**Background**

Integrators of goods-to-person warehouses need a low mobile robot that drives under a storage shelf, lifts it and carries it to a picker. They run it in fleets under their own control software and service it on site. Price matters, but downtime costs them more: this is a middle-priced product.

**Goals**

- 500 kg class, designed for a 600 kg loaded shelf with its centre of mass up to 0.9 m above the shelf's underside.
- 2 m/s empty and 1.5 m/s loaded; emergency stop from loaded speed within 1.5 m.
- Lift the shelf's feet at least 25 mm clear within 5 s.
- Turn a loaded shelf a quarter turn in 4 s, and hold its heading while the robot turns beneath it.
- Eight hours' work on a charge, with automatic docking.
- One person can push a stopped robot aside. Drive wheels are changed without dismantling the drive.

**Constraints**

- Shelves are 880 to 1,020 mm square, with the underside 345 mm above the floor and 800 mm between the legs. Keep 15 mm free above the robot and 40 mm at each side.
- Turning circle at most 1,100 mm; mass at most 180 kg.
- Position comes from code labels on the floor and one under the middle of each shelf.
- Indoor concrete floor, 5 mm steps and dips, dust, and spills from the shelves. At least 12 mm of ground clearance when loaded on a level floor.
- Covers take a 100 N push by hand.
- Fenced area; safety assessed to ISO 3691-4.
- 400 robots a year.
- The maker assembles and tests in house and has general machining and sheet-metal work. Foundries, plastics and rubber firms, gear cutters, finishers, printing bureaus, electronics assemblers and catalogue suppliers are within reach.

# The design

**What the shelf allows**

The shelf sets the envelope: 345 mm of height, 800 mm between legs and a 1,100 mm turning circle. A rectangle 702 mm wide inside that circle could be only √(1,100² − 702²) = 847 mm long, bumpers included. I take a 950 mm circle cut by two flats 702 mm apart instead. It spins within its own length and gives me room at both ends for battery and electronics. With bumpers it is 972 mm long and sweeps 974 mm.

With two driven wheels it spins about its own centre only if they sit on the middle line, so two 200 mm wheels stand at y = ±300 mm, with a swivel caster towards each corner. A single steered wheel at one end would swing the body about the other end.

The base is a ribbed casting in A356: a 10 mm floor, a 28 mm high edge and a solid middle under the lift. A flat nose would dip to an estimated 7 mm in an emergency stop with the load 100 mm ahead, 5 mm short of the clearance. So the underside rises by 7 mm over the last 155 mm. The floor of the front bays lies 2 mm higher, which leaves it 5.5 mm thick at the tip, and the bumpers start at 27 mm, level with that tip. Chassis, seats and brackets come to an estimated 32 kg. Iron at the same sections would weigh about 2.7 times as much and bring the robot to its 180 kg limit or past it. At 400 a year a sand pattern pays and a die does not. It costs me 2° of draft on the inner walls and a set of raised pads, all milled to one plane 50 mm above the floor.

**Keeping the drive wheels on the floor**

A 5 mm step is the hard case. Two loaded front casters of 80 mm need 2 × 1,130 N × 0.55 = 1,250 N of push. The drive wheels must grip for that at a friction of 0.6, so they need over 1,000 N each. If I preset that with springs, the pair would lift an empty 146 kg robot, 1,430 N, off its casters. With soft coils alone, a wheel carries about 700 N when the casters reach their stop, and the pair grips 840 N: too little.

So the grip has to grow with the payload. The casters are sprung, and each of the four rods that guide the drive units carries a 21 N/mm coil with a 100 N/mm polyurethane spring inside it. Empty, a wheel carries 2 × (200 + 50) N plus about 130 N of its own weight, 630 N. A 600 kg shelf settles the body 3.4 mm, which adds 2 × 121 × 3.4 = 820 N. That gives 1,450 N a wheel and 1,740 N of grip. The casters meet a solid stop at 4 mm, so the nose cannot keep diving in a stop.

Each drive unit slides on two 20 mm rods in the wheel's own middle plane, so the wheel load does not twist it sideways. At full grip the 870 N at the floor acts 102 mm below the middle of the bearings: 89 N m, or 44 N m each. A ball bushing of this size bears about 26 N m, so I use plain bearings with two bronze bushes. The worse bush sees about 1,100 N on 20 × 30 mm, under 2 MPa.

Between the carrier's face and the lift column there are 131 mm, and the motor case alone is 170 mm long. The gearbox is therefore right-angled, and the motor is tilted up 18° to pass over the caster seat. A 750 W servo gives 2.4 N m × 16 × 0.94 = 36 N m a wheel, or 720 N for the pair; the 90 N m peak covers the step. The wheel turns at 191 rpm for 2 m/s.

**Lifting and turning the shelf**

The lift must raise 600 kg and about 39 kg of its own parts, 6.3 kN. A scissor folded flat to 10° would need 6.3 / tan 10° = 36 kN from its actuator. Four corner screws would need a drive to tie them together. One central screw takes the load straight, and if it is hollow, a camera can look up through it at the shelf's label. I choose a 120 mm ball screw with an 80 mm bore and 20 mm lead. The screw does not turn; a nut in a four-point bearing does, and four guide shafts stop the plate from turning. A 400 W servo through 10:1 and 5:1 gives 1.27 × 50 × 0.9 = 57 N m at the nut, which is 16 kN of lift. A ball screw runs back under load, so the motor has a power-off brake.

In a stop at 1.2 m/s² the raised shelf's centre is 1.23 m above the column's foot and tilts it with 600 × 1.2 × 1.23 = 890 N m. The preloaded nut, the four-point bearing and a 218 mm column carry it into the chassis.

If the load also sits 100 mm ahead, its force acts 100 + 900 × 1.2 / 9.81 = 210 mm ahead of centre. Only the front half of the load ring then bears the shelf, at up to 10.7 N/mm. At the gear ring's edge this bends the load plate with 10.7 × 99 × 274 / 175 = 1,660 N mm per millimetre. A plate of 8 mm would see 156 MPa, too near the 240 MPa at which 6061 yields; I make it 10 mm, which sees 100 MPa.

On the lift plate sits a slewing bearing with 138 external teeth, driven by a 22-tooth pinion and a 16:1 reducer. The largest shelf has about 104 kg m². With 70 N m it makes a quarter turn in 3.1 s, and the drive is rated for 114 N m. Motor and sensor stay on the lift plate, so nothing electric turns endlessly. The lift gear and both pinions are 42CrMo4, hobbed, hardened and ground. The lift plate and load plate are cut from 6061 plate, and the column is turned.

**Shell, wiring and service**

The covers are ABS, vacuum formed: at 400 a year, injection tools nearly a metre long are hard to justify. The price is 1° of draft and trimmed edges. A gutter under the load plate drains spills over the wheel wells. Small brackets are laser cut and bent; buffers and mats are die cut. Batteries, drives, gearmotors, bearings, casters and contactors are bought.

The 51.2 V, 30 Ah battery sits behind the lift and the electronics tray in front. Power runs along the right side and most signals along the left. The sprung wheel motors and the rising turn motor have free loops of flexible cable. The stop button and both bumper strips open two channels; these drop two contactors and every drive's torque, and close all the brakes. A key position releases the wheel brakes for pushing.

Assembly goes upward: casters, rods, drive units, column, lift drive, guides, screw, lift plate, slewing bearing, then battery and tray, covers, and the load plate last. The top plates' screws catch before they load the springs. The camera mast comes out downward. A drive wheel slides off its 4 mm pilot and drops through a 210 × 62 mm well. Nose and tail come off alone.

**Against the brief**

- 600 kg at 0.9 m: lifting force and drive torque met by the sums above. The nut, bearings, load plate and casters under the tilting load of a stop are to be tested; I estimate 3.0 kN on a caster rated for 3.4 kN.
- Speed: 1.5 m/s loaded is met, at 2,290 rpm of the motor's rated 3,000. 2 m/s empty isn't shown: it takes about 3,060 rpm, which the supplier must confirm at low battery voltage, or the gearbox needs a lower ratio.
- Stop in 1.5 m: to be tested. Brakes of an assumed 41 N m a wheel give 820 N and rolling drag some 70 N; on 746 kg that is 1.2 m/s², or 0.94 m. With the load 100 mm ahead I estimate 1.3 m. Each 0.1 s until the brakes bite adds 0.15 m, so their torque and delay must come from the supplier.
- Feet 25 mm clear: met. The plate rises to 382 mm, less 3.4 mm of settling, which leaves 33 mm on a level floor with the load centred. At 20 mm/s the stroke takes 3 s plus ramps.
- Quarter turn in 4 s: met, 3.1 s. The body can turn at up to 179°/s under a still shelf; how well the shelf keeps its heading is to be tested.
- Eight hours: to be tested. 1,536 Wh allows 192 W on average, and the controls may take 72 W of it. Docking is provided by contacts in the tail.
- Pushing aside: provided; the effort is to be tested. Wheel change: met, but load plate and covers come off first to reach the wheel's screws.
- Under the shelf: met, with 23 mm above and 47 mm at each side, over the screw heads.
- Turning circle: met, 974 mm.
- Mass: met at the specified 146 kg; my group estimates add up to 157 kg, also inside the limit.
- Code labels: provided for, with one camera looking down from 49 mm and one up; their focus and their reading at speed are to be tested.
- Steps and dips: with the load centred, the step is within peak torque and grip by the sums above, but bush friction eats into the grip; to be tested. With the load 100 mm ahead the front casters need more push, which has to be worked out. In a 5 mm dip a loaded drive wheel falls to about 460 N; to be tested.
- Ground clearance: met standing and cruising, 16.6 mm loaded; not shown in an emergency stop. On their stops the front casters hold the body 16 mm up at their wheels, 235 mm ahead of the axle. A flat nose would be down to 11 mm; the rise makes that 11 + 7 = 18 mm, and where it begins, 16 − 5 × 85 / 240 = 14.2 mm are left. With the load 100 mm ahead these are 7 + 7 = 14 mm and 16 − 9 × 85 / 240 = 12.8 mm. So thin a margin can't rest on an estimate: the dip has to be worked out with the new casters' treads squashed, then measured.
- Covers at 100 N, dust and spills: to be tested. The drains drip onto the drive units' top plates first, beside cable bundles, so each needs a hose that leads past both before release.
- ISO 3691-4: missed as the robot stands, with an open slot and casters that can reach their limit; to be assessed after the changes at the end. Cost: not costed.

Some weak spots stay open, and the first and the last of these can hurt someone. A load 100 mm ahead of centre brings the casters to their limit in an emergency stop, and leaves only an estimated 0.8 mm of ground clearance in reserve, which squashed caster treads can use up. Empty, the casters carry less than 70 N each on average; the share of each has yet to be worked out. Friction in the bronze bushes takes some of the wheel load; if that costs too much grip at the step, the load springs must be stiffer. The slot under the raised plate stays open; only the gear mesh is guarded.

Next come three changes that the model below does not have yet. All hold up its release, the first two for safety.

1. Fit casters of a higher load class but the same size and springing, worked out for a stop with the load 100 mm ahead. They have only some 3 mm to grow, in their wells and under the tray's screws, so a supplier has to confirm them first.
2. Close the slot with a soft folding skirt over the whole stroke. How it folds flat, lets the plate turn and leaves the gutter draining has to be worked out.
3. Lead a hose from each gutter drain past the top plate and the cables.

design.py (build123d, millimetres) builds the pieces and their assembly, and ends with product, the parts list, where each made piece names the folder of its shop programs. Its other words: bodies: what moves as one, the first standing still; joins: how the copies of a body hold; joints: a tree, each at 0 in the pose drawn; stops: copies that meet at the end of a range; couples: gears, screws, belts and cables; rolls: how it runs on the floor; springs: their two ends; order: each copy with the way it comes from, and how far; show: about six seconds of the product at work; along: threaded on before the wire is fixed; carries: the load of its use; yearly: how many are made in a year; spec: the ratings, loads, sizes and flows of such a product; drives: what moves each axis; tools: tool points with their payload; unit: two parts of one bought reducer or screw; harnesses: wires and cables with their ends, holds and runs, cut to length. Part 1 of 4:

FILE: design.py
"""Shelf-lifting warehouse robot, 500 kg class. The origin is on the floor between the drive wheels.

All sizes are in the robot's own frame, with the nose at -x and its left side at -y. HEADING turns it so that the nose faces -y.
"""
import math
from functools import cache

from build123d import *


# Skin
BODY_R, HALF_W, CORNER_R = 475, 351, 30
DRAFT = 1  # the walls lean in so that they leave their tools
UNDER, BAND, SEAM_Z, DECK_Z, TOP = 20, 48, 235, 317, 322
DECK_ARC = [(325, DECK_Z), (400, 295), (480, 255)]  # radius, height
WALL, SHOULDER_R, SEAM, FOOT_GAP = 3.1, 14, 1.5, 1.5
PANEL_X, PANEL_R = 262, 18
PLATE_D, PLATE_BORE, LOAD_RING_BORE, LOAD_RING_PCD, RECESS_D = 636, 216, 460, 490, 644
OPENING_D, LIP_R, LIP_Z, GUTTER_Z, DRAIN_Y, DRAIN_D = 528, 272, 304, 297, 308, 8  # the deck runs on under the plate as a gutter
WINDOW_W, WINDOW_H, WINDOW_Z, WINDOW_R, PANE_T, PANE_LAP = 130, 54, 151, 4, 2, 8
LENS_W, LENS_H, LENS_R, LENS_ANGLE, LENS_PROUD, LENS_WALL = 180, 24, 15, 30.5, 2, 2
LENS_FLANGE, LENS_BOSS_Y, LENS_BACK, LENS_Z = (204, 32), 96, -24, SEAM_Z - 1
NOTCH_Y, NOTCH_R = (155.5, 313.5), 10
BUTTON_R, STOP_ANGLE, SWITCH_ANGLE, STOP_HOLE, SWITCH_HOLE = 397, 22, 35, 22.25, 19.25
COVER_SCREW_Z, SIDE_SCREW_X, END_SCREW_ANGLE, COVER_HOLE = 57, 152, 19, 6  # the holes let the plastic grow with heat
BUMPER_Z, BUMPER_H, BUMPER_T, BUMPER_ANGLE, BUMPER_LEAD_ANGLE, BUMPER_LEAD_Z = 37, 18, 11, 45, 25, 40
DOCK_W, DOCK_H, DOCK_Z = 130, 72, 112  # the tail's charging window

# Behind the covers' upright seams
LAP_L, LAP_W, LAP_T, LAP_STEP, LAP_X, LAP_Z, GLUE_LINE = 150, 18, 4, 1, 264, 137, 0.05
POST_T, POST_W, POST_PLAY, POST_SCREW_Y, POST_PITCH = 3, 76, 1.5, 316, 52

# Chassis
FLOOR, PAD, RIM, RIB, RIB_X, RIB_Y, CAST_DRAFT = 30, 50, 12, 20, 140, 120, 2
NOSE_X, NOSE_RISE, NOSE_FLOOR = 320, 7, 2  # ahead of the seats' screws the underside rises to the tip, as the nose dips in a stop; the front bays are that much shallower
WHEEL_WELL, EYE_D, SOCKET_Z, SUNK_Z = (210, 62), 140, 36, 29  # a wheel drops out through its well
LUG_W, LUG_T, LUG_TOP, LUG_THREAD, BUMPER_HOLE, BUMPER_SOCKET, REGISTER = 26, 20, 67, 11, 9, 24, 5
MAST_Z, MAST_POCKET, MAST_POCKET_X, MAST_DOWEL, MAST_THREAD = 32, (74, 44), -87, (5, 12), 12
DOWEL_PRESS, DOWEL_PLAY, DOWEL_DEPTH, DOWEL_SLOT = 0.02, 0.07, 8, 10

# Casters
CASTER_X, CASTER_Y, CASTER_H, CASTER_D, CASTER_TRAIL = 275, 222, 106, 80, 40
CASTER_PLATE, CASTER_PLATE_T, CASTER_PITCH, CASTER_WELL = 100, 9, 80, 176
CASTER_W, CASTER_GAP, CASTER_HEAD_Z, CASTER_ARM, CASTER_ARM_H, CASTER_TAIL, CASTER_SPRING_X = 62, 20, 90, 62, 20, 20, 15
CASTER_TRAVEL = 4  # sprung: 250 N of preload, then 260 N/mm at the wheel; the stop lies just past the loaded height, so that the body can't dive in braking
CASTER_SWING = math.degrees(math.asin(CASTER_TRAVEL / CASTER_ARM))
SEAT_L, SEAT_T, SEAT_FOOT, SEAT_FOOT_H, SEAT_PITCH, SEAT_THREAD = 108, 12, 20, 26, 72, 16
SEAT_SPAN, SEAT_H, SEAT_TOP = CASTER_WELL / 2, CASTER_H - PAD, CASTER_H + SEAT_T

# Drive units
WHEEL_D, WHEEL_W, TREAD_T, WHEEL_Y = 200, 46, 6, 300
AXLE_Z = WHEEL_D / 2
WEB_IN, WEB_OUT, WHEEL_PCD, WHEEL_PILOT = -WHEEL_W / 2, -11, 50, 31.5
LIGHTENING_PCD, LIGHTENING_D, RIM_GROOVES, RIM_GROOVE = 116, 25, (-12, 12), (5, 1.5)
CARRIER_Y, CARRIER_T, CARRIER_BACK, CARRIER_FRONT, CARRIER_OUT, CARRIER_END = 253, 10, -2, 12, 79, 174
GEARBOX_D, GEARBOX_PILOT, GEARBOX_PCD, GEARBOX_COUNT, MOTOR_TILT, MOTOR_INBOARD, MOTOR_FACE = 122, 90, 108, 10, 18, 78, 95
ARCH_R, ARCH_T, CROWN_Z, CROWN_W, EAR_Z, EAR_T, CARRIER_STOCK, CARRIER_DRAFT, SPOT_FACE = 104, 11, 216, 44, 134, 18.5, 4, 1.5, 12
ROD_D, POST_Y, SLIDER_D, SLIDER_PCD, SLIDER_L, SLIDER_PILOT, SLIDER_PLAY = 20, 232, 32, 43, 80, 8, 0.04  # plain linear bearing with the mounting sizes of LMKP20LUU
SLIDER_BORE, SLIDER_BUSH_L = 20.05, 30  # E7 on the h6 rod
ROD_PLAY, END_THREAD, ROD_THREAD = 0.03, 18, 23
DROOP, BUMP, BUFFER_T, BUFFER_D, BUFFER_BORE = 6, 10, 6, 40, 26
CAP_Z, CAP_T = CROWN_Z + BUMP + BUFFER_T, 10
# Empty, the springs and the unit's weight put 630 N on each drive wheel. A 600 kg shelf settles the body 3.4 mm on its sprung casters and load springs:
# 1,450 N a wheel and 1,130 N a caster. At a friction of 0.6 a wheel then passes 87 N m; a 5 mm step takes 1,250 N of their 1,740.
SPRING_D, SPRING_WIRE, SPRING_COILS, SPRING_FREE = 58, 6, 4.5, 89  # 21 N/mm, 200 N as fitted; the top plate's screws catch before it is loaded
SPRING_L, SPRING_SEAT = CAP_Z - EAR_Z - EAR_T, SPRING_D + 2
LOAD_SPRING = (40, 21, SPRING_L)  # on each rod, inside the coil spring: 80 free, 100 N/mm, 50 N as fitted

# Lift
STROKE, LEAD = 60, 20
LIFT_STOP = STROKE + 2  # the working stroke ends short of the hard stop
MODULE, PINION_TEETH, GEAR_TEETH, RING_TEETH, BACKLASH = 2.5, 22, 110, 138, 0.12
LIFT_X = -MODULE * (PINION_TEETH + GEAR_TEETH) / 2
COLUMN_SPIGOT, COLUMN_FOOT, COLUMN_TOP, COLUMN_PCD, COLUMN_TOP_PCD, CABLE_HOLE_Z, CABLE_HOLE_D = 156, 62, 185, 176, 230, 81, 30
BEARING_BORE, BEARING_D, BEARING_W, BEARING_Z, CAP_PLAY, COLUMN_THREAD = 170, 215, 22, 166, 0.15, 14
HUB_FLANGE_Z, RETAINER_BORE = 194, 200
HUB_THREAD, HUB_PITCH, HUB_D, HUB_END, LOCKNUT_D, LOCKNUT_T, SPANNER_HOLE = 168, 2, 208, 148, 190, 16, (8, 6)
GEAR_Z, GEAR_W, NUT_D, NUT_PCD, NUT_FLANGE = 205, 20, 156, 188, 15
SCREW_D, SCREW_BORE, SCREW_END, SCREW_PCD, SCREW_PILOT = 120, 80, 98, 140, 92
MOTOR_PLATE_T, REDUCER, REDUCER_PILOT, REDUCER_PCD, SHAFT_D, SHAFT_SHOULDER, SHAFT_END = 8, 62, 50, 70, 16, 18, 36
LIFT_MOTOR_DROP, LIFT_MOTOR_FACE, TURN_MOTOR_FACE = 91, 51, 88
PINION_W, PINION_HUB, KEY, KEY_L = 26, 18.5, 5, 16  # key to DIN 6885
GUIDE_Y, GUIDE_D, GUIDE_PCD, GUIDE_FLANGE, BUSH_D, BUSH_L = 100, 25, 56, 10, 33, 80
BUSH_PRESS, GUIDE_PLAY, BEARING_PRESS = 0.06, 0.08, 0.03
LIFT_Z, LIFT_T, LIFT_W, LIFT_SUNK = 261, 15, 332, 8
GUIDE_H = LIFT_Z - BUFFER_T - PAD
GUIDE_STOP = GUIDE_H - BUSH_L - 8
SENSOR_X, SENSOR_Y, SENSOR_Z, SENSOR_L, FLAG_Y = -108, -170, 140, 35, -138

# Turntable
TURN_AT = (-120, 160)  # 200 from the axis
RING_BORE, RING_RACE, RING_H, RING_STEP, INNER_PCD, OUTER_PCD = 220, 280, 26, 5, 248, 310
PLATE_Z, PLATE_T = LIFT_Z + LIFT_T + RING_STEP + RING_H, 10
LOAD_RING_T = TOP - PLATE_Z - PLATE_T
ZERO_R, ZERO_ANGLE, RING_DOWEL, RING_DOWEL_ANGLE = 157, 105, (8, 16), 45
GUARD_GAP, GUARD_WALL, GUARD_FOOT, GUARD_SCREW_R = 3, 3, 4, 42

# Supply and electronics
BATTERY_X, BATTERY, MAT_T = 295, (200, 216, 170), 4
MAT, MAT_R = (BATTERY[0] - 8, BATTERY[1] - 12), 6
FOAM, FOAM_X, FOAM_SQUEEZE = (25, 110, 6), 80, 2
STRAP_T, STRAP_W, STRAP_HOLES = 2, 144, (234, 124)
BATTERY_TOP = FLOOR + MAT_T + BATTERY[2] + FOAM[2] - FOAM_SQUEEZE
COMPUTER, COMPUTER_HOLES = (100, 150, 40), (116, 96)
BLOCK_X, BLOCK, BLOCK_SCREWS, BLOCK_THREAD = 436, (25, 150, 106), 110, 22
STRIP, STRIP_PITCH, STRIP_SCREWS, STRIP_SUNK, STRIP_PLAY = (110, 12, 8), 22, 80, 6, 0.6
CONTACT_D, CONTACT_FLANGE = 10, 4
CONTACTOR_D, CONTACTOR_H, CONTACTOR_HOLES, CONTACTOR_POLES, CONTACTOR_PITCH, CONTACTOR_Y = 40, 58, 54, 22, 50, 40
BUS_BAR_HOLES, BUS_BAR_W, BUS_BAR_T = CONTACTOR_PITCH - CONTACTOR_POLES, 15, 2
TRAY_Z, TRAY_T, TRAY_X, TRAY_R, TRAY_W, TRAY_SLOT = 125, 3, -205, 458, 660, (167, 72)
TRAY_TOP = TRAY_Z + TRAY_T
TAB_X, TAB_Y, TAB_W, TAB_TOP = -196, 270, 30, 195
SPACERS = [(x, side * y) for x, y in ((-214, RIB_Y), (-425, RIB_Y), (-214, 320)) for side in (-1, 1)]
DRIVE, DRIVE_HOLES, DRIVE_X = (96, 32, 60), 116, -288
DRIVE_Y = {"left": -265, "lift": -68, "right": 222, "turn": 265}
RELAY, RELAY_HOLES, RELAY_AT = (90, 22.5, 60), 104, (-288, -106)
SCANNER, SCANNER_HOLES, SCANNER_X = (42, 110, 54), 126, -438
BOARD_T, STANDOFF_D, STANDOFF_L, CLINCH_D = 1.6, 4.2, 10, 5.4
POWER_BOARD, POWER_AT, FUSE_X, OUTLET_Y = (136, 130), (-296, 122), -26, (48, 32, 16, 0)
MOTION_BOARD, MOTION_AT = (130, 108), (-293, -182)
BOARD_EDGE, LIGHT_BOARD, LED_ROW = 5, (202, 32), 5

# Metric threads: pitch, clearance hole; cap head, button head and key sizes
PITCH = {3: 0.5, 4: 0.7, 5: 0.8, 6: 1, 8: 1.25}
CLEAR = {3: 3.4, 4: 4.5, 5: 5.5, 6: 6.6, 8: 9}
CAP_HEAD = {3: (5.5, 2.5), 4: (7, 3), 5: (8.5, 4), 6: (10, 5), 8: (13, 6)}
BUTTON_HEAD = {3: (5.7, 2), 4: (7.6, 2.5), 5: (9.5, 3), 6: (10.5, 4)}
COUNTERBORE, SMALL_COUNTERBORE, COUNTERSINK, LEAD_IN = 15, 10, {6: 14, 8: 18}, 0.5

UP = (Align.CENTER, Align.CENTER, Align.MIN)
DOWN = (Align.CENTER, Align.CENTER, Align.MAX)
SIDES = {"left": -1, "right": 1}
HEADING = Rot(0, 0, 90)


def world(*point):
    """A point or direction of the robot's frame, in the product's."""
    return [round(v, 4) + 0.0 for v in (HEADING * Pos(Vector(*point))).position]


def polar(r, angle):
    return r * math.cos(math.radians(angle)), r * math.sin(math.radians(angle))


def circle_of(d, count, start=0, about=(0, 0)):
    return [(about[0] + x, about[1] + y) for x, y in (polar(d / 2, start + k * 360 / count) for k in range(count))]


def corners(length, width, about=(0, 0)):
    return [(about[0] + i * length / 2, about[1] + j * width / 2) for i in (-1, 1) for j in (-1, 1)]


def lean(z):
    """How far the drafted wall has come in at that height."""
    return (z - UNDER) * math.tan(math.radians(DRAFT))


# Hole patterns
CASTERS = corners(2 * CASTER_X, 2 * CASTER_Y)
SEAT_HOLES, CASTER_HOLES = corners(SEAT_PITCH, CASTER_WELL + SEAT_FOOT), corners(CASTER_PITCH, CASTER_PITCH)
SEAT_SCREWS = [(x + dx, y + dy) for x, y in CASTERS for dx, dy in SEAT_HOLES]
POST_SCREWS = [(k * POST_PITCH / 2, POST_SCREW_Y - CASTER_Y) for k in (-1, 1)]
CONTACTOR_SCREWS = corners(CONTACTOR_PITCH, CONTACTOR_HOLES, (0, CONTACTOR_Y))
CAP_HOLES = [(-RIB_X, WHEEL_Y), (RIB_X, WHEEL_Y), (-RIB_X, POST_Y)]
RODS = [(x, side * y) for side in SIDES.values() for x, y in CAP_HOLES]
SPRUNG_RODS = [(x, y) for x, y in RODS if abs(y) == WHEEL_Y]
SLIDER_HOLES = circle_of(SLIDER_PCD, 4, 45)
GEARBOX_SCREWS, WHEEL_SCREWS, LIGHTENING = circle_of(GEARBOX_PCD, GEARBOX_COUNT), circle_of(WHEEL_PCD, 8), circle_of(LIGHTENING_PCD, 6)
GEARBOX_HOLES = circle_of(GEARBOX_PCD, GEARBOX_COUNT, MOTOR_TILT)
GUIDES = corners(2 * RIB_X, 2 * GUIDE_Y)
GUIDE_SCREWS = [p for at in GUIDES for p in circle_of(GUIDE_PCD, 4, 0, at)]
COLUMN_SCREWS, COLUMN_TOP_SCREWS = circle_of(COLUMN_PCD, 8, 22.5), circle_of(COLUMN_TOP_PCD, 8, 22.5)
NUT_SCREWS, SPINDLE_SCREWS = circle_of(NUT_PCD, 8), circle_of(SCREW_PCD, 8, 22.5)
REDUCER_HOLES = circle_of(REDUCER_PCD, 4, 45)
LIFT_REDUCER_SCREWS, TURN_REDUCER_SCREWS = (circle_of(REDUCER_PCD, 4, 45, at) for at in ((LIFT_X, 0), TURN_AT))
INNER_SCREWS, OUTER_SCREWS = circle_of(INNER_PCD, 12), circle_of(OUTER_PCD, 8)
LOAD_RING_SCREWS = circle_of(LOAD_RING_PCD, 8)
ZERO_AT, RING_DOWELS, DRAINS = polar(ZERO_R, ZERO_ANGLE), circle_of(INNER_PCD, 2, RING_DOWEL_ANGLE), [(0, -DRAIN_Y), (0, DRAIN_Y)]
GUARD_SCREWS = [(TURN_AT[0] + x, TURN_AT[1] + y) for x, y in (polar(GUARD_SCREW_R, angle) for angle in (25, 205))]
MAST_SCREWS, MAST_DOWELS = [(-84, -11), (-106, 11)], [(-84, 11), (-106, -11)]
CAMERA, FLOOR_CAMERA_Z, SHELF_CAMERA_Z, CAMERA_HOLES = 32, 49, 280, (32, 46)
CAMERA_SCREW_Z = [FLOOR_CAMERA_Z + h for h in CAMERA_HOLES] + [SHELF_CAMERA_Z - h for h in CAMERA_HOLES]
BRACKET_SCREWS = [(-RIB_X, SENSOR_Y - 18), (-RIB_X, SENSOR_Y + 18)]
FLAG_SCREWS = [(SENSOR_X + 18, FLAG_Y - 8), (SENSOR_X + 18, FLAG_Y + 8)]
STRAP_SCREWS = corners(*STRAP_HOLES, (BATTERY_X, 0))
BLOCK_HOLES = [(BLOCK_X + BLOCK[0] / 2, side * BLOCK_SCREWS / 2) for side in (-1, 1)]
STRIP_Z = [DOCK_Z + k * STRIP_PITCH for k in (-1, 0, 1)]
POWER_HOLES, MOTION_HOLES = (corners(length - 2 * BOARD_EDGE, width - 2 * BOARD_EDGE) for length, width in (POWER_BOARD, MOTION_BOARD))
POWER_HOLES.append((POWER_BOARD[0] / 2 - BOARD_EDGE, -3))  # a fifth post backs the battery lead's stud
BOARD_POSTS = [(at[0] + x, at[1] + y) for at, points in ((POWER_AT, POWER_HOLES), (MOTION_AT, MOTION_HOLES)) for x, y in points]
UNIT_SCREWS = ([(DRIVE_X + k * DRIVE_HOLES / 2, y) for y in DRIVE_Y.values() for k in (-1, 1)]
               + [(RELAY_AT[0] + k * RELAY_HOLES / 2, RELAY_AT[1]) for k in (-1, 1)] + [(SCANNER_X, k * SCANNER_HOLES / 2) for k in (-1, 1)])

# Machined pads of the chassis: middle, length, width, corner radius
PADS = ([((x - math.copysign(7, x), y + k * (SEAT_SPAN + SEAT_FOOT / 2)), SEAT_L + 16, SEAT_FOOT + 2, 4) for x, y in CASTERS for k in (-1, 1)]
        + [(at, 40, 40, 20) for at in RODS] + [(at, 68, 68, 34) for at in GUIDES] + [(at, 16, 16, 8) for at in SPACERS if at[0] < -CASTER_X]
        + [((BATTERY_X + k * STRAP_HOLES[0] / 2, 0), 22, STRAP_W, 8) for k in (-1, 1)]
        + [((-RIB_X, SENSOR_Y), 16, 52, 6), ((BLOCK_X + BLOCK[0] / 2, 0), BLOCK[0], BLOCK[1], 6)])
COLUMN_PAD_D = 222

# Turned sections: radius, height and, where the corner is broken, its chamfer
RIM_R = WHEEL_D / 2 - TREAD_T
WHEEL_RIM = [(RIM_R, -WHEEL_W / 2), *((RIM_R - deep * RIM_GROOVE[1], z + k * RIM_GROOVE[0] / 2) for z in RIM_GROOVES for deep, k in ((0, -1), (1, -1), (1, 1), (0, 1))), (RIM_R, WHEEL_W / 2)]
WHEEL_HUB = [(10, WEB_IN - 4), (WHEEL_PILOT / 2 - 0.02, WEB_IN - 4, 0.5), (WHEEL_PILOT / 2 - 0.02, WEB_IN),
             *WHEEL_RIM, (RIM_R - 8, WHEEL_W / 2, 1), (RIM_R - 8, WEB_OUT, 2), (10, WEB_OUT, 0.5)]
ROD_L = CAP_Z - SOCKET_Z
ROD = [(0, 0), (ROD_D / 2, 0, 1), (ROD_D / 2, ROD_L, 1), (0, ROD_L)]
COLUMN = [(EYE_D / 2, PAD - 4), (COLUMN_SPIGOT / 2 - 0.06, PAD - 4, 1), (COLUMN_SPIGOT / 2 - 0.06, PAD), (109, PAD, 0.5), (109, BEARING_Z - 16), (122, BEARING_Z - 3),
          (122, COLUMN_TOP, 0.5), (BEARING_D / 2, COLUMN_TOP, 1), (BEARING_D / 2, BEARING_Z), (101, BEARING_Z, 0.5), (101, COLUMN_FOOT, 2), (EYE_D / 2, COLUMN_FOOT, 0.5)]
GEAR_HUB = [(NUT_D / 2, HUB_END), (HUB_THREAD / 2, HUB_END, 1.5), (HUB_THREAD / 2, BEARING_Z - 3), (HUB_THREAD / 2 - 1.5, BEARING_Z - 3), (HUB_THREAD / 2 - 1.5, BEARING_Z + 1),
           ((BEARING_BORE + BEARING_PRESS) / 2, BEARING_Z + 1, 0.5), ((BEARING_BORE + BEARING_PRESS) / 2, BEARING_Z + BEARING_W), (89, BEARING_Z + BEARING_W), (89, HUB_FLANGE_Z),
           (HUB_D / 2, HUB_FLANGE_Z, 0.5), (HUB_D / 2, GEAR_Z, 0.5), (NUT_D / 2, GEAR_Z, 1)]
LOCKNUT = [(HUB_THREAD / 2, 0), (LOCKNUT_D / 2, 0, 1), (LOCKNUT_D / 2, LOCKNUT_T, 2), (HUB_THREAD / 2, LOCKNUT_T)]
GEAR_TIP, PINION_TIP = MODULE * (GEAR_TEETH / 2 + 1), MODULE * (PINION_TEETH / 2 + 1)
PINION_BLANK = [(SHAFT_D / 2, 0, 0.5), (PINION_TIP, 0, 1.5), (PINION_TIP, PINION_W, 1.5), (13, PINION_W, 0.5), (13, PINION_HUB), (SHAFT_D / 2, PINION_HUB)]
GUIDE_HOUSING = [(16.5, 0), (34, 0, 0.5), (34, GUIDE_FLANGE, 0.5), (21, GUIDE_FLANGE, 1), (21, GUIDE_H, 0.5), (BUSH_D / 2, GUIDE_H, 0.5), (BUSH_D / 2, GUIDE_H - BUSH_L),
                 (13.5, GUIDE_H - BUSH_L), (13.5, GUIDE_STOP), (16.5, GUIDE_STOP)]
GUIDE_L = LIFT_Z - PAD - GUIDE_STOP + LIFT_STOP
GUIDE_SHAFT = [(0, -8), (15.5, -8, 0.5), (15.5, 0), ((GUIDE_D - GUIDE_PLAY) / 2, 0), ((GUIDE_D - GUIDE_PLAY) / 2, GUIDE_L, 1), (0, GUIDE_L)]
CONTACT_L = BLOCK[0] - STRIP_SUNK
CONTACT_BUSH = [(CLEAR[5] / 2, -CONTACT_FLANGE), (7, -CONTACT_FLANGE), (7, 0), (CONTACT_D / 2 - 0.1, 0), (CONTACT_D / 2 - 0.1, CONTACT_L, 0.4), (CLEAR[5] / 2, CONTACT_L)]

# Extruded sections
SEAT_HALF = [(CASTER_PLATE / 2 + 1, SEAT_H), (CASTER_PLATE / 2 + 1, SEAT_H + 2), (SEAT_SPAN - 6, SEAT_H + 2), (SEAT_SPAN, SEAT_H - 4), (SEAT_SPAN, 0), (SEAT_SPAN + SEAT_FOOT, 0),
             (SEAT_SPAN + SEAT_FOOT, SEAT_FOOT_H - 8), (SEAT_SPAN + SEAT_T, SEAT_FOOT_H), (SEAT_SPAN + SEAT_T, SEAT_H + SEAT_T)]
SEAT_SECTION = SEAT_HALF + [(-y, z) for y, z in SEAT_HALF[::-1]]
LAP_SECTION = [(0, 0), (LAP_W, 0), (LAP_W, LAP_T), (5 - LAP_W, LAP_T), (-LAP_W, LAP_T - 0.8), (-LAP_W, LAP_STEP + 1), (5 - LAP_W, LAP_STEP), (0, LAP_STEP)]

# Folded sheet: thickness, inner radius, and the underside's corners in x and z
STRAP_X = BATTERY[0] / 2 + 1.5
STRAP_FOLD = (STRAP_T, 2, [(-STRAP_X - 26, PAD), (-STRAP_X, PAD), (-STRAP_X, BATTERY_TOP), (STRAP_X, BATTERY_TOP), (STRAP_X, PAD), (STRAP_X + 26, PAD)])
MAST_FOLD = (5, 5, [(-116, MAST_Z - 5), (-56, MAST_Z - 5), (-56, COLUMN_FOOT), (-CAMERA / 2, COLUMN_FOOT), (-CAMERA / 2, SHELF_CAMERA_Z - 20)])
BRACKET_FOLD = (3, 3, [(-RIB_X - 10, PAD), (SENSOR_X - 12, PAD), (SENSOR_X - 12, SENSOR_Z + STROKE + 16)])
FLAG_FOLD = (2, 2, [(SENSOR_X + 4, SENSOR_Z - 8), (SENSOR_X + 4, LIFT_Z - 2), (SENSOR_X + 27, LIFT_Z - 2)])
POST_FOLD = (POST_T, 4, [(POST_SCREW_Y - 11, SEAT_TOP), *((HALF_W - lean(z) - WALL - LAP_T - POST_PLAY, z) for z in (SEAT_TOP, LAP_Z + LAP_L / 2))])
TRAY_FOLD = (TRAY_T, 4, [(-TRAY_R, TRAY_Z), (TAB_X, TRAY_Z), (TAB_X, TAB_TOP)])


# Features that many pieces share

def broken(section):
    """A turned section with its chamfers worked out."""
    points = []
    for k, (r, z, *size) in enumerate(section):
        for other in (section[k - 1], section[(k + 1) % len(section)]) if size else ():
            share = size[0] / math.dist((r, z), other[:2])
            points.append((r + (other[0] - r) * share, z + (other[1] - z) * share))
        if not size:
            points.append((r, z))
    return points


def turn(section, mode=Mode.ADD):
    with BuildSketch(Plane.XZ) as half:
        with BuildLine():
            Polyline(broken(section), close=True)
        make_face()
    revolve(half.sketch, Axis.Z, mode=mode)


def fold(sheet, y0, y1):
    """A folded strip from y0 to y1."""
    t, radius, under = sheet
    ways = [(Vector(b) - Vector(a)).normalized() for a, b in zip(under, under[1:])]
    normals = [Vector(-w.Y, w.X) for w in ways]
    over = [Vector(p) + (a + b) * (t / (1 + a.dot(b))) for p, a, b in zip(under, normals[:1] + normals, normals + normals[-1:])]
    with BuildSketch(Plane.XZ.offset(-y0)) as side:
        with BuildLine():
            Polyline(*under, *over[::-1], close=True)
        make_face()
        for k in range(1, len(under) - 1):
            rises = ways[k - 1].cross(ways[k]).Z > 0
            for corner, r in ((under[k], radius + t * rises), (over[k], radius + t * (not rises))):
                fillet(side.vertices().sort_by_distance(corner)[0], r)
    extrude(side.sketch, y1 - y0, dir=(0, 1, 0))


def on(points, z):
    return [Pos(x, y, z) for x, y in points]


def under(points, z):
    return [Pos(x, y, z) * Rot(180, 0, 0) for x, y in points]


def within(frames, places):
    return [frame * place for frame in frames for place in places]


def facing(at, way):
    return Plane(at, z_dir=way).location


def holes(places, d, depth, above=0.0):
    """Plain holes, each down its place's z."""
    with Locations(*[p * Pos(0, 0, above) for p in places]):
        Cylinder(d / 2, depth + above, align=DOWN, mode=Mode.SUBTRACT)


def tapped(places, d, depth, above=0.0):
    """Blind threads, drilled three pitches deeper."""
    holes(places, d, depth, above)
    holes(places, d - PITCH[d], depth + 3 * PITCH[d])


def lead_in(places, d, size=LEAD_IN):
    with Locations(*places):
        Cone(d / 2, d / 2 + size, size, align=DOWN, mode=Mode.SUBTRACT)


def patch(at, length, width, radius):
    with BuildSketch(Plane(at)) as outline:
        if 2 * radius == length == width:
            Circle(radius)
        elif radius:
            RectangleRounded(length, width, radius)
        else:
            Rectangle(length, width)
    return outline.sketch


def block(size, at=(0, 0, 0), radius=0.0, mode=Mode.ADD):
    """A block that stands on the point at, with its upright edges rounded."""
    extrude(patch(at, *size[:2], radius), size[2], mode=mode)


def peg(place, d, length, mode=Mode.ADD):
    with Locations(place):
        Cylinder(d / 2, length, align=UP, mode=mode)


def teeth(count):
    """The outline of a 20 degree involute spur gear, with a tooth on +x."""
    pitch_r, angle = MODULE * count / 2, math.radians(20)
    base, root, tip = pitch_r * math.cos(angle), pitch_r - 1.25 * MODULE, pitch_r + MODULE
    start = max(base + 0.1, root + 0.3 * MODULE)

    def half(r):
        roll = math.acos(base / r)
        return math.degrees((math.pi * MODULE / 2 - BACKLASH) / (2 * pitch_r) + math.tan(angle) - angle - math.tan(roll) + roll)

    toe = math.degrees(0.33 * MODULE / root)
    flank = [(root, half(start) + toe), (root + 0.3 * (start - root), half(start) + 0.3 * toe), *((r, half(r)) for r in (start, (start + tip) / 2, tip))]
    edges = []
    for k in range(count):
        rise, fall = ([polar(r, k * 360 / count + way * a) for r, a in flank] for way in (-1, 1))
        edges += [Edge.make_three_point_arc(*side[i:i + 3]) for side in (rise, fall) for i in (0, 2)]
        edges += [Edge.make_line(rise[-1], fall[-1]), Edge.make_line(fall[0], polar(root, (k + 1) * 360 / count - flank[0][1]))]
    return Face(Wire(edges))


# The skin, from which the chassis' band and all covers are cut

def plan(inset):
    with BuildSketch() as outline:
        with BuildLine():
            r, w = BODY_R - inset, HALF_W - inset
            x = math.sqrt(r * r - w * w)
            for end in (-1, 1):
                ThreePointArc((end * x, -end * w), (end * r, 0), (end * x, end * w))
                Line((end * x, end * w), (-end * x, end * w))
        make_face()
        fillet(outline.vertices(), CORNER_R - inset)
    return outline.sketch


@cache
def skin(inset=0.0):
    """The closed body, or what lies inset under its surface."""
    arc = Edge.make_three_point_arc(*DECK_ARC)
    with BuildPart() as body:
        extrude(Plane.XY.offset(UNDER) * plan(inset), TOP, taper=DRAFT)
        with BuildSketch(Plane.YZ) as deck:
            with Locations(arc.arc_center):
                Circle(arc.radius - inset)
            Rectangle(LIP_R, DECK_Z, align=(Align.MIN, Align.MIN))
            Rectangle(DECK_ARC[-1][0], 2 * TOP, align=(Align.MIN, Align.MIN), mode=Mode.INTERSECT)
            wall, lip, floor = RECESS_D / 2 + inset, LIP_Z - inset, GUTTER_Z - inset
            bends = [(LIP_R - inset / 4, lip), (LIP_R + 13 - inset / 4, floor), (wall - 0.5, floor)]
            Polygon((0, lip), *bends, (wall + 0.5, TOP + 5), (wall + 0.5, 2 * TOP), (0, 2 * TOP), align=None, mode=Mode.SUBTRACT)
            for corner, r in zip(bends + [(wall, DECK_Z - inset)], (8 - inset, 5 + inset, 3 + inset, 6.5 - inset)):
                fillet(deck.vertices().sort_by_distance(corner)[0], r)
        revolve(mode=Mode.INTERSECT)
        fillet([e for e in body.edges() if e.bounding_box().min.Z > SEAM_Z and math.hypot((e @ 0.5).X, (e @ 0.5).Y) > HALF_W - 12], SHOULDER_R - inset)
    return body.part


def on_wall(angle, z, inset=0.0):
    """A place on the round wall, with z pointing out of it."""
    return Rot(0, 0, angle) * Pos(BODY_R - lean(z) - inset, 0, z) * Rot(0, 90 - DRAFT, 0)


def on_deck(angle):
    """A button's place on the left of the front deck, square to it."""
    arc = Edge.make_three_point_arc(*DECK_ARC)
    slope = math.asin((BUTTON_R - arc.arc_center.X) / arc.radius)
    return Rot(0, 0, 180 + angle) * Pos(BUTTON_R, 0, arc.arc_center.Y + arc.radius * math.cos(slope)) * Rot(0, math.degrees(slope), 0)


SIDE_SCREWS = [Rot(0, 0, a) * Pos(HALF_W - lean(COVER_SCREW_Z), y, COVER_SCREW_Z) * Rot(0, 90 - DRAFT, 0) for a in (-90, 90) for y in (-SIDE_SCREW_X, SIDE_SCREW_X)]
NOSE_SCREWS, TAIL_SCREWS = ([on_wall(end + k * END_SCREW_ANGLE, COVER_SCREW_Z) for k in (-1, 1)] for end in (180, 0))
LUGS = [p * Pos(0, 0, -WALL) for p in SIDE_SCREWS + NOSE_SCREWS + TAIL_SCREWS]
BUMPER_LEADS = [on_wall(end + BUMPER_LEAD_ANGLE, BUMPER_LEAD_Z) for end in (180, 0)]
STOP_AT, SWITCH_AT = on_deck(STOP_ANGLE), on_deck(SWITCH_ANGLE)


def end_zone(end, gap=0.0):
    """Seen from the side: what the nose (-1) or the tail (1) takes of the skin."""
    with BuildSketch(Plane.XZ) as zone:
        with Locations((end * (PANEL_X + gap + BODY_R / 2), -gap)):
            RectangleRounded(BODY_R, 2 * SEAM_Z, PANEL_R - gap)
    return zone.sketch


def shell():
    add(skin())
    add(skin(WALL), mode=Mode.SUBTRACT)
    split(bisect_by=Plane.XY.offset(BAND + FOOT_GAP))


def make_top_cover():
    with BuildPart() as cover:
        shell()
        for end in (-1, 1):
            extrude(end_zone(end), BODY_R, both=True, mode=Mode.SUBTRACT)
        holes([Pos(0, 0, LIP_Z)], OPENING_D, 6, 1)
        holes(on(DRAINS, GUTTER_Z), DRAIN_D, 6, 1)  # spills run off over the wheel wells
        holes(SIDE_SCREWS, COVER_HOLE, 6, 1)
        holes([STOP_AT], STOP_HOLE, 6, 1)
        holes([SWITCH_AT], SWITCH_HOLE, 6, 1)
    return cover.part


def end_openings(width, height, z):
    """Seen along x: an end cover's window, and its notches for the two lights."""
    with BuildSketch(Plane.YZ) as openings:
        with Locations((0, z)):
            RectangleRounded(width, height, WINDOW_R)
        with Locations(*[(side * sum(NOTCH_Y) / 2, SEAM_Z) for side in (-1, 1)]):
            RectangleRounded(NOTCH_Y[1] - NOTCH_Y[0], 2 * (LENS_H + SEAM), NOTCH_R)
    return openings.sketch


def end_cover(end, openings, screws):
    with BuildPart() as cover:
        shell()
        extrude(end_zone(end, SEAM), BODY_R, both=True, mode=Mode.INTERSECT)
        extrude(openings, BODY_R, dir=(end, 0, 0), mode=Mode.SUBTRACT)
        holes(screws, COVER_HOLE, 6, 1)
    return cover.part


def make_nose():
    return end_cover(-1, end_openings(WINDOW_W, WINDOW_H, WINDOW_Z), NOSE_SCREWS)


def make_tail():
    return end_cover(1, end_openings(DOCK_W, DOCK_H, DOCK_Z), TAIL_SCREWS)


@cache
def behind_wall(inset):
    """In a lens' own frame (x out of the wall, origin on its upper edge): all that lies deeper than inset."""
    r = BODY_R - lean(LENS_Z)
    with BuildPart() as cone:
        with Locations((-r, 0, 0)):
            Cone(r - inset + lean(UNDER + 80), r - inset - lean(UNDER + 80), 160, rotation=(0, 0, 180))
    return cone.part


def lens_bar(inset):
    with BuildPart() as bar:
        with BuildSketch(Plane.YZ.offset(-16)) as outline:
            with Locations((0, -LENS_H / 2)):
                Rectangle(LENS_W - 2 * inset, LENS_H - 2 * inset)
            fillet(outline.vertices().group_by(Axis.Y)[0], LENS_R - inset)
            fillet(outline.vertices().group_by(Axis.Y)[-1], 5 - inset)
        extrude(amount=22, taper=1.5)
        add(behind_wall(inset - LENS_PROUD), mode=Mode.INTERSECT)
    return bar.part


LENS_BOSSES = [facing((LENS_BACK, side * LENS_BOSS_Y, -LENS_H / 2), (-1, 0, 0)) for side in (-1, 1)]


def make_light_lens():
    with BuildPart() as lens:
        with BuildSketch(Plane.YZ.offset(-20)):  # the flange is bonded behind the end cover, and passes under the top cover's edge
            with Locations((0, -LENS_FLANGE[1] / 2)):
                RectangleRounded(*LENS_FLANGE, 4)
        extrude(amount=20)
        add(behind_wall(WALL + GLUE_LINE), mode=Mode.INTERSECT)
        add(lens_bar(0))
        add(behind_wall(WALL + LENS_WALL), mode=Mode.SUBTRACT)
        add(lens_bar(LENS_WALL), mode=Mode.SUBTRACT)
        with Locations(*LENS_BOSSES):
            Cone(3.2, 3, 10, align=DOWN)
        with Locations(*[facing((LENS_BACK, y, -LENS_H - 4), (-1, 0, 0)) for y in (-10, 10)]):  # two posts back the board at its plug
            Cone(1.7, 1.3, 20, align=DOWN)
        holes(LENS_BOSSES, 2.3, 8.5)
    return lens.part


PANE_R = BODY_R - lean(WINDOW_Z) - WALL - GLUE_LINE
PANE_ANGLE = math.degrees((WINDOW_W + 2 * PANE_LAP) / PANE_R)


def make_sensor_window():
    with BuildPart() as pane:
        with BuildSketch(Plane.YZ):
            Rectangle(WINDOW_H + 2 * PANE_LAP, PANE_T, align=(Align.CENTER, Align.MIN))
        revolve(axis=Axis((0, 0, PANE_R), (0, -1, 0)), revolution_arc=PANE_ANGLE)
    return pane.part


def make_load_plate():
    with BuildPart() as plate:
        Cylinder(PLATE_D / 2, PLATE_T, align=UP)
        Hole(PLATE_BORE / 2)
        with Locations(*on(OUTER_SCREWS, PLATE_T)):
            CounterSinkHole(CLEAR[8] / 2, COUNTERSINK[8] / 2, counter_sink_angle=90)
        holes(on(LOAD_RING_SCREWS, PLATE_T), 6, PLATE_T)
    return plate.part


def ring(outside, bore, height):
    with BuildPart() as piece:
        Cylinder(outside / 2, height, align=UP)
        Hole(bore / 2)
    return piece.part


def make_load_ring():
    with BuildPart() as piece:  # the shelf stands on it
        add(ring(PLATE_D, LOAD_RING_BORE, LOAD_RING_T))
        with Locations(*on(LOAD_RING_SCREWS, LOAD_RING_T)):
            CounterSinkHole(CLEAR[6] / 2, COUNTERSINK[6] / 2, counter_sink_angle=90)
    return piece.part


def make_lap_strip():
    with BuildPart() as strip:  # bonded to the nose or tail; its tongue slides in between the side panel and its post
        with BuildSketch(Plane.YZ):
            Polygon(*LAP_SECTION, align=None)
        extrude(amount=LAP_L / 2, both=True)
    return strip.part


def make_cover_post():
    with BuildPart() as post:
        fold(POST_FOLD, -POST_W / 2, POST_W / 2)
        holes(under([(POST_SCREW_Y, x) for x, _ in POST_SCREWS], SEAT_TOP), CLEAR[5], POST_T)
    return post.part


# Chassis and running gear

def chassis_pockets():
    with BuildSketch(Plane.XY.offset(BAND)) as bays:
        add(plan(RIM))
        with Locations((-RIB_X, 0), (RIB_X, 0)):
            Rectangle(RIB, 2 * HALF_W, mode=Mode.SUBTRACT)
        with Locations((0, -RIB_Y), (0, RIB_Y)):
            Rectangle(2 * BODY_R, RIB, mode=Mode.SUBTRACT)
        with Locations((-RIB_X, 0)):
            Rectangle(2 * BODY_R, 2 * RIB_Y, align=(Align.MIN, Align.CENTER), mode=Mode.SUBTRACT)
        with Locations((BATTERY_X, 0)):
            Rectangle(BATTERY[0] + 8, 2 * RIB_Y - RIB)
        with Locations(*CASTERS):
            Circle(SEAT_SPAN + 7, mode=Mode.SUBTRACT)
        with Locations(*corners(2 * CASTER_X, HALF_W + RIB_Y)):
            Rectangle(SEAT_L + 36, HALF_W - RIB_Y, mode=Mode.SUBTRACT)
        with Locations(*RODS):
            Circle(23, mode=Mode.SUBTRACT)
        with Locations(*corners(2 * RIB_X, 2 * GUIDE_Y + 8)):
            Rectangle(76, 84, mode=Mode.SUBTRACT)
        fillet(bays.vertices(), 6)
    pockets = []
    for bay in bays.sketch.faces():
        with BuildPart() as pocket:
            extrude(bay, BAND - FLOOR - NOSE_FLOOR * (bay.center().X < -CASTER_X), dir=(0, 0, -1))
            draft([f for f in pocket.faces() if abs(f.normal_at().Z) < 0.5], Plane.XY.offset(BAND), -CAST_DRAFT)
            fillet(pocket.edges().group_by(Axis.Z)[0], 3.5)
        pockets.append(pocket.part)
    return pockets


@cache
def chassis_casting(stock=0.0):
    """The chassis as cast, with that much stock on its pads, and some on the lugs for the covers."""
    with BuildPart() as lugs:
        for lug in LUGS:
            at, way = (lug * Pos(0, 0, -LUG_T / 2 + 3)).position, Plane(lug).z_dir
            with BuildSketch(Plane((at.X, at.Y, FLOOR - 1), x_dir=(way.X, way.Y, 0))):
                RectangleRounded(LUG_T + 8, LUG_W, 4)
            extrude(amount=LUG_TOP - FLOOR + 1, taper=CAST_DRAFT)
        add(skin(0.5 if stock else WALL), mode=Mode.INTERSECT)
    with BuildPart() as casting:
        extrude(Plane.XY.offset(UNDER) * plan(0), BAND - UNDER, taper=DRAFT)
        with BuildSketch(Plane.XZ):  # the nose's rising underside
            Polygon((BODY_R - 2 * NOSE_X, UNDER - NOSE_RISE), (NOSE_X - 2 * BODY_R, UNDER + 2 * NOSE_RISE), (NOSE_X - 2 * BODY_R, 0), align=None)
        extrude(amount=BODY_R, both=True, mode=Mode.SUBTRACT)
        add(chassis_pockets(), mode=Mode.SUBTRACT)
        add(lugs.part)
        extrude([face for at, *size in PADS + [((0, 0), COLUMN_PAD_D, COLUMN_PAD_D, COLUMN_PAD_D / 2)] for face in patch((*at, BAND), *size).faces()], PAD + stock - BAND, taper=CAST_DRAFT)
        for at, d in [(at, CASTER_WELL) for at in CASTERS] + [((0, 0), EYE_D)]:
            with Locations((*at, UNDER)):
                Cone(d / 2, d / 2 + 40 * math.tan(math.radians(CAST_DRAFT)), 40, align=UP, mode=Mode.SUBTRACT)
        with BuildSketch(Plane((0, 0, FLOOR), x_dir=(1, 0, 0), z_dir=(0, 0, -1))):
            with Locations((0, -WHEEL_Y), (0, WHEEL_Y)):
                RectangleRounded(*WHEEL_WELL, 8)
        extrude(amount=FLOOR - UNDER, taper=CAST_DRAFT, mode=Mode.SUBTRACT)
    return casting.part


CHASSIS_THREADS = [(8, 18, COLUMN_SCREWS), (6, 15, GUIDE_SCREWS + SPACERS + STRAP_SCREWS + BRACKET_SCREWS)]
SUNK_SCREWS = RODS + BLOCK_HOLES + SEAT_SCREWS


def make_chassis():
    with BuildPart() as chassis:
        add(chassis_casting())
        holes([Pos(0, 0, PAD)], COLUMN_SPIGOT, REGISTER)
        lead_in([Pos(0, 0, PAD)], COLUMN_SPIGOT)
        holes(on(RODS, PAD), ROD_D + ROD_PLAY, PAD - SOCKET_Z)
        lead_in(on(RODS, PAD), ROD_D + ROD_PLAY)
        holes(on(SUNK_SCREWS, PAD), CLEAR[8], PAD)
        holes(under(SUNK_SCREWS, UNDER), COUNTERBORE, SUNK_Z - UNDER)
        block((*MAST_POCKET, MAST_Z - UNDER), (MAST_POCKET_X, 0, UNDER), 11, Mode.SUBTRACT)
        tapped(under(MAST_SCREWS, MAST_Z), 5, MAST_THREAD)
        holes(under(MAST_DOWELS, MAST_Z), MAST_DOWEL[0] - DOWEL_PRESS, PAD - MAST_Z)
        for d, depth, points in CHASSIS_THREADS:
            tapped(on(points, PAD), d, depth)
        tapped(LUGS, 5, LUG_THREAD, 1)
        holes(BUMPER_LEADS, BUMPER_HOLE, RIM + 3, 1)
    return chassis.part


def make_caster_seat():
    with BuildPart() as seat:  # seat and caster are both screwed on from below; any seat can carry the contactors
        with BuildSketch(Plane.YZ):
            Polygon(*SEAT_SECTION, align=None)
        extrude(amount=SEAT_L / 2, both=True)
        tapped(under(SEAT_HOLES, 0), 8, SEAT_THREAD)
        holes(under(CASTER_HOLES, SEAT_H), 8, SEAT_T)
        tapped(on(POST_SCREWS, SEAT_H + SEAT_T), 5, LUG_THREAD)
        holes(on(CONTACTOR_SCREWS, SEAT_H + SEAT_T), 4, SEAT_T)
    return seat.part


def make_wheel_hub():
    with BuildPart() as hub:
        turn(WHEEL_HUB)
        holes(on(WHEEL_SCREWS, WEB_OUT), CLEAR[6], WHEEL_W)
        holes(on(LIGHTENING, WEB_OUT), LIGHTENING_D, WHEEL_W)
    return hub.part


def make_wheel_tread():
    with BuildPart() as tread:  # polyurethane of 92 Shore A, moulded onto the primed rim and into its grooves
        turn([(WHEEL_D / 2, WHEEL_W / 2), (WHEEL_D / 2, -WHEEL_W / 2), *WHEEL_RIM])
        fillet(tread.edges().filter_by(GeomType.CIRCLE).group_by(SortBy.RADIUS)[-1], 2)
    return tread.part


# The wheel carrier's own frame: origin on the gearbox's seat, y up, z out along the axle
EAR_LOW, EAR_HIGH, CROWN = EAR_Z - AXLE_Z, EAR_Z + EAR_T - AXLE_Z, CROWN_Z - AXLE_Z
SLIDER_SEATS = [Plane((x, EAR_LOW, WHEEL_Y - CARRIER_Y), (1, 0, 0), (0, -1, 0)).location for x in (-RIB_X, RIB_X)]
SPRING_SEATS = within(SLIDER_SEATS, under([(0, 0)], -EAR_T))
CARRIER_HALF = [(30, -60), (58, -38), (ARCH_R + 2, EAR_LOW - CARRIER_STOCK), (CARRIER_END, EAR_LOW - CARRIER_STOCK), (CARRIER_END, EAR_HIGH + 12), (CROWN_W, CROWN + CARRIER_STOCK)]


def carrier_casting():
    """A wall for the gearbox, an arch over the wheel and two ears for the rods."""
    with BuildSketch(Plane.XY.offset(CARRIER_FRONT)) as bays:
        with Locations((0, EAR_HIGH + CARRIER_STOCK)):
            Rectangle(2 * CARRIER_END + 40, CROWN, align=(Align.CENTER, Align.MIN))
        Circle(ARCH_R + ARCH_T, mode=Mode.SUBTRACT)
        Rectangle(CROWN_W, 4 * CROWN, mode=Mode.SUBTRACT)
        fillet(bays.vertices(), 5)
        Circle(ARCH_R)
    rooms = []
    for bay in bays.sketch.faces():
        with BuildPart() as room:
            extrude(bay, CARRIER_OUT, dir=(0, 0, 1))
            draft([f for f in room.faces() if abs(f.normal_at().Z) < 0.5], Plane.XY.offset(CARRIER_FRONT), -CARRIER_DRAFT)
            fillet(room.edges().group_by(Axis.Z)[0], 3.5)
        rooms.append(room.part)
    with BuildPart() as casting:
        with BuildSketch(Plane.XY.offset(CARRIER_BACK)) as outline:
            Polygon(*CARRIER_HALF, *[(-x, y) for x, y in CARRIER_HALF[::-1]], align=None)
            fillet(outline.vertices(), 5)
            Circle(GEARBOX_PILOT / 2 - CARRIER_STOCK, mode=Mode.SUBTRACT)
        extrude(amount=CARRIER_OUT - CARRIER_BACK)
        draft([f for f in casting.faces() if abs(f.normal_at().Z) < 0.5], Plane.XY.offset(CARRIER_BACK), CARRIER_DRAFT)
        add(rooms, mode=Mode.SUBTRACT)
    return casting.part


def make_wheel_carrier():
    with BuildPart() as carrier:
        add(carrier_casting())
        holes([Location()], GEARBOX_D + 2, -CARRIER_BACK)
        holes(under([(0, 0)], 0), GEARBOX_PILOT, CARRIER_FRONT)
        lead_in(under([(0, 0)], 0), GEARBOX_PILOT)
        holes(on(GEARBOX_SCREWS, CARRIER_T), CLEAR[6], CARRIER_T)
        holes(on(GEARBOX_SCREWS, CARRIER_FRONT), SPOT_FACE, CARRIER_FRONT - CARRIER_T)
        holes(SLIDER_SEATS + SPRING_SEATS, SPRING_SEAT, 0, 2 * CARRIER_STOCK)
        holes(SLIDER_SEATS, SLIDER_D, SLIDER_PILOT + 1)
        lead_in(SLIDER_SEATS, SLIDER_D)
        holes(SLIDER_SEATS, ROD_D + 2, EAR_T)
        holes(within(SLIDER_SEATS, on(SLIDER_HOLES, 0)), 5, EAR_T)
        block((2 * CARRIER_END, 10, 2 * CARRIER_OUT), (0, CROWN + 5, CARRIER_BACK), mode=Mode.SUBTRACT)
    return carrier.part


def make_suspension_rod():
    with BuildPart() as rod:
        turn(ROD)
        tapped([Pos(0, 0, ROD_L), Rot(180, 0, 0)], 8, ROD_THREAD)
    return rod.part


def make_suspension_spring():
    return ring(SPRING_D, SPRING_D - 2 * SPRING_WIRE, SPRING_L)


def make_top_plate():
    with BuildPart() as plate:
        with BuildSketch() as outline:
            r, inner = SPRING_SEAT / 2, POST_Y - WHEEL_Y - 16
            Polygon((-RIB_X - r, inner), (80, inner), (RIB_X + r, -r), (RIB_X + r, r), (-RIB_X - r, r), align=None)
            fillet(outline.vertices(), 24)
            with Locations((-20, inner / 2)):
                SlotOverall(190, 24, mode=Mode.SUBTRACT)
        extrude(amount=CAP_T / 2, both=True)
        holes(on([(x, y - WHEEL_Y) for x, y in CAP_HOLES], CAP_T / 2), CLEAR[8], CAP_T)
    return plate.part


def make_buffer():
    return ring(BUFFER_D, BUFFER_BORE, BUFFER_T)


# Lift and turntable

CABLE_HOLE = facing((COLUMN[3][0], 0, CABLE_HOLE_Z), (1, 0, 0))


def make_lift_column():
    with BuildPart() as column:
        turn(COLUMN)
        holes(on(COLUMN_SCREWS, COLUMN_FOOT), CLEAR[8], 20)
        tapped(on(COLUMN_TOP_SCREWS, COLUMN_TOP), 6, COLUMN_THREAD)
        holes([CABLE_HOLE], CABLE_HOLE_D, 14, 2)
    return column.part


def make_gear_hub():
    with BuildPart() as hub:
        turn(GEAR_HUB)
        holes(on(NUT_SCREWS, GEAR_Z), 8, GEAR_Z - HUB_FLANGE_Z)
    return hub.part


LOCK_SCREW_AT = facing((*polar(LOCKNUT_D / 2, 45), LOCKNUT_T / 2 - 1), (*polar(1, 45), 0))
SPANNER_HOLES = [facing((x, y, LOCKNUT_T / 2), (x, y, 0)) for x, y in circle_of(LOCKNUT_D, 4)]


def make_round_nut():
    with BuildPart() as nut:
        turn(LOCKNUT)
        holes(SPANNER_HOLES, *SPANNER_HOLE)  # for a pin spanner, as DIN 1816
        holes([LOCK_SCREW_AT], 6, 14)
    return nut.part


def motor_plate_outline():
    with BuildSketch() as outline:
        Circle(124)
        with Locations((LIFT_X + 20, 0)):
            RectangleRounded(108, 76, 10)
        fillet(outline.vertices().group_by(Axis.X)[2], 20)
        Circle(RETAINER_BORE / 2, mode=Mode.SUBTRACT)
    return outline.sketch

def make_motor_plate():
    with BuildPart() as plate:  # it centres on the bearing's outer ring and keeps it down
        extrude(motor_plate_outline(), MOTOR_PLATE_T)
        holes(under([(0, 0)], 0), BEARING_D + CAP_PLAY, BEARING_Z + BEARING_W - COLUMN_TOP)
        lead_in(under([(0, 0)], 0), BEARING_D + CAP_PLAY)
        holes(under([(LIFT_X, 0)], 0), REDUCER_PILOT, MOTOR_PLATE_T)
        lead_in(under([(LIFT_X, 0)], 0), REDUCER_PILOT)
        holes(under(COLUMN_TOP_SCREWS, 0), CLEAR[6], MOTOR_PLATE_T)
        holes(under(LIFT_REDUCER_SCREWS, 0), CLEAR[5], MOTOR_PLATE_T)
    return plate.part


def make_lift_gear():
    with BuildPart() as gear:
        extrude(teeth(GEAR_TEETH), GEAR_W, dir=(0, 0, 1))
        Hole(NUT_D / 2)
        lead_in([Pos(0, 0, GEAR_W), Rot(180, 0, 0)], NUT_D, 1)
        holes(on(NUT_SCREWS, GEAR_W), CLEAR[8], GEAR_W)
    return gear.part


KEYWAY_TO = SHAFT_D / 2 + 2.3


def make_pinion():
    with BuildPart() as pinion:
        turn(PINION_BLANK)
        extrude(teeth(PINION_TEETH), PINION_W, dir=(0, 0, 1), mode=Mode.INTERSECT)
        block((KEYWAY_TO, KEY, PINION_W), (KEYWAY_TO / 2, 0, 0), mode=Mode.SUBTRACT)
    return pinion.part


def make_guide_housing():
    with BuildPart() as housing:
        turn(GUIDE_HOUSING)
        holes(on(circle_of(GUIDE_PCD, 4), GUIDE_FLANGE), CLEAR[6], GUIDE_FLANGE)
    return housing.part


def make_guide_shaft():
    with BuildPart() as shaft:  # its head is the lift's upper stop
        turn(GUIDE_SHAFT)
        tapped([Pos(0, 0, GUIDE_L)], 8, END_THREAD)
    return shaft.part


def lift_plate_outline():
    with BuildSketch() as outline:
        Rectangle(LIFT_W, LIFT_W)
        with Locations((-LIFT_W / 2, TURN_AT[1])):
            Rectangle(94, 80, align=(Align.MIN, Align.CENTER))
        fillet(outline.vertices().filter_by(lambda v: v.X > 0 or v.Y < 0), 45)
        fillet(outline.vertices().filter_by(lambda v: v.X < 0 < v.Y), 14)
    return outline.sketch


def make_lift_plate():
    with BuildPart() as plate:
        extrude(lift_plate_outline(), LIFT_T)
        for at, d in (((0, 0), SCREW_PILOT), (TURN_AT, REDUCER_PILOT)):
            holes(under([at], 0), d, LIFT_T)
            lead_in(under([at], 0), d)
        holes(on(SPINDLE_SCREWS + GUIDES, LIFT_T), CLEAR[8], LIFT_T)
        holes(on(SPINDLE_SCREWS + GUIDES, LIFT_T), COUNTERBORE, LIFT_SUNK)
        holes(on(TURN_REDUCER_SCREWS, LIFT_T), CLEAR[5], LIFT_T)
        holes(on(TURN_REDUCER_SCREWS, LIFT_T), SMALL_COUNTERBORE, LIFT_T - MOTOR_PLATE_T)
        holes(on(INNER_SCREWS, LIFT_T), 8, LIFT_T)
        holes(on(RING_DOWELS[:1], LIFT_T), RING_DOWEL[0] + DOWEL_PLAY, LIFT_T)  # the dowels set the turn gears' centre distance
        with BuildSketch():  # the second one stands in a slot, which takes up the error in their spacing
            with Locations(RING_DOWELS[1]):
                SlotOverall(DOWEL_SLOT, RING_DOWEL[0] + DOWEL_PLAY, rotation=RING_DOWEL_ANGLE)
        extrude(amount=LIFT_T, mode=Mode.SUBTRACT)
        holes(on(FLAG_SCREWS + GUARD_SCREWS, LIFT_T), 4, LIFT_T)
        holes(on([ZERO_AT], LIFT_T), 12, LIFT_T)
    return plate.part


def make_pinion_guard():
    with BuildPart() as guard:  # it keeps fingers from the turn gears' mesh while the plate is up
        peg(Pos(*TURN_AT), 2 * (PINION_TIP + GUARD_GAP + GUARD_WALL), RING_STEP + RING_H - 2)
        for at in GUARD_SCREWS:
            peg(Pos(*at), 15, GUARD_FOOT)
        with Locations(TURN_AT):
            Hole(PINION_TIP + GUARD_GAP)
        Hole(MODULE * (RING_TEETH / 2 + 1) + GUARD_GAP)
        holes(on(GUARD_SCREWS, GUARD_FOOT), CLEAR[4], GUARD_FOOT)
    return guard.part


MAST_HOLES = [facing((-CAMERA / 2, 0, z), (1, 0, 0)) for z in CAMERA_SCREW_Z]


def camera_mast_blank():
    with BuildPart() as mast:
        fold(MAST_FOLD, -20, 20)
        holes(on(MAST_SCREWS, MAST_Z), CLEAR[5], MAST_FOLD[0])
    return mast.part


def make_camera_mast():
    with BuildPart() as mast:  # dowelled under the chassis, it comes out downward with both cameras
        add(camera_mast_blank())
        holes(on(MAST_DOWELS, MAST_Z), MAST_DOWEL[0] + DOWEL_PLAY, MAST_FOLD[0])
        holes(MAST_HOLES, CLEAR[4], MAST_FOLD[0])
    return mast.part


LIFT_SENSORS = [facing((SENSOR_X, SENSOR_Y, z), (1, 0, 0)) for z in (SENSOR_Z, SENSOR_Z + STROKE)]


def make_sensor_bracket():
    with BuildPart() as bracket:
        fold(BRACKET_FOLD, SENSOR_Y - 28, SENSOR_Y + 28)
        holes(under(BRACKET_SCREWS, PAD), CLEAR[6], BRACKET_FOLD[0])
        holes(LIFT_SENSORS, 12.5, 20)
    return bracket.part


def make_sensor_flag():
    with BuildPart() as flag:
        fold(FLAG_FOLD, FLAG_Y - 15, FLAG_Y + 15)
        block((FLAG_FOLD[0], 32, 16), (SENSOR_X + 3, SENSOR_Y + 6, SENSOR_Z - 8))
        holes(on(FLAG_SCREWS, LIFT_Z), CLEAR[4], FLAG_FOLD[0])
    return flag.part


# Supply and electronics

def make_battery_mat():
    with BuildPart() as mat:
        block((*MAT, MAT_T), radius=MAT_R)
    return mat.part


def make_foam_pad():
    with BuildPart() as pad:  # EPDM sponge; the strap squeezes it by a third onto the battery
        block(FOAM, radius=MAT_R)
    return pad.part


def battery_strap_blank():
    with BuildPart() as strap:
        fold(STRAP_FOLD, -STRAP_W / 2, STRAP_W / 2)
        holes(under(corners(*STRAP_HOLES), PAD), CLEAR[6], STRAP_T)
    return strap.part


def make_battery_strap():
    with BuildPart() as strap:
        add(battery_strap_blank())
        holes(under(corners(*COMPUTER_HOLES), BATTERY_TOP), STANDOFF_D, STRAP_T)
    return strap.part
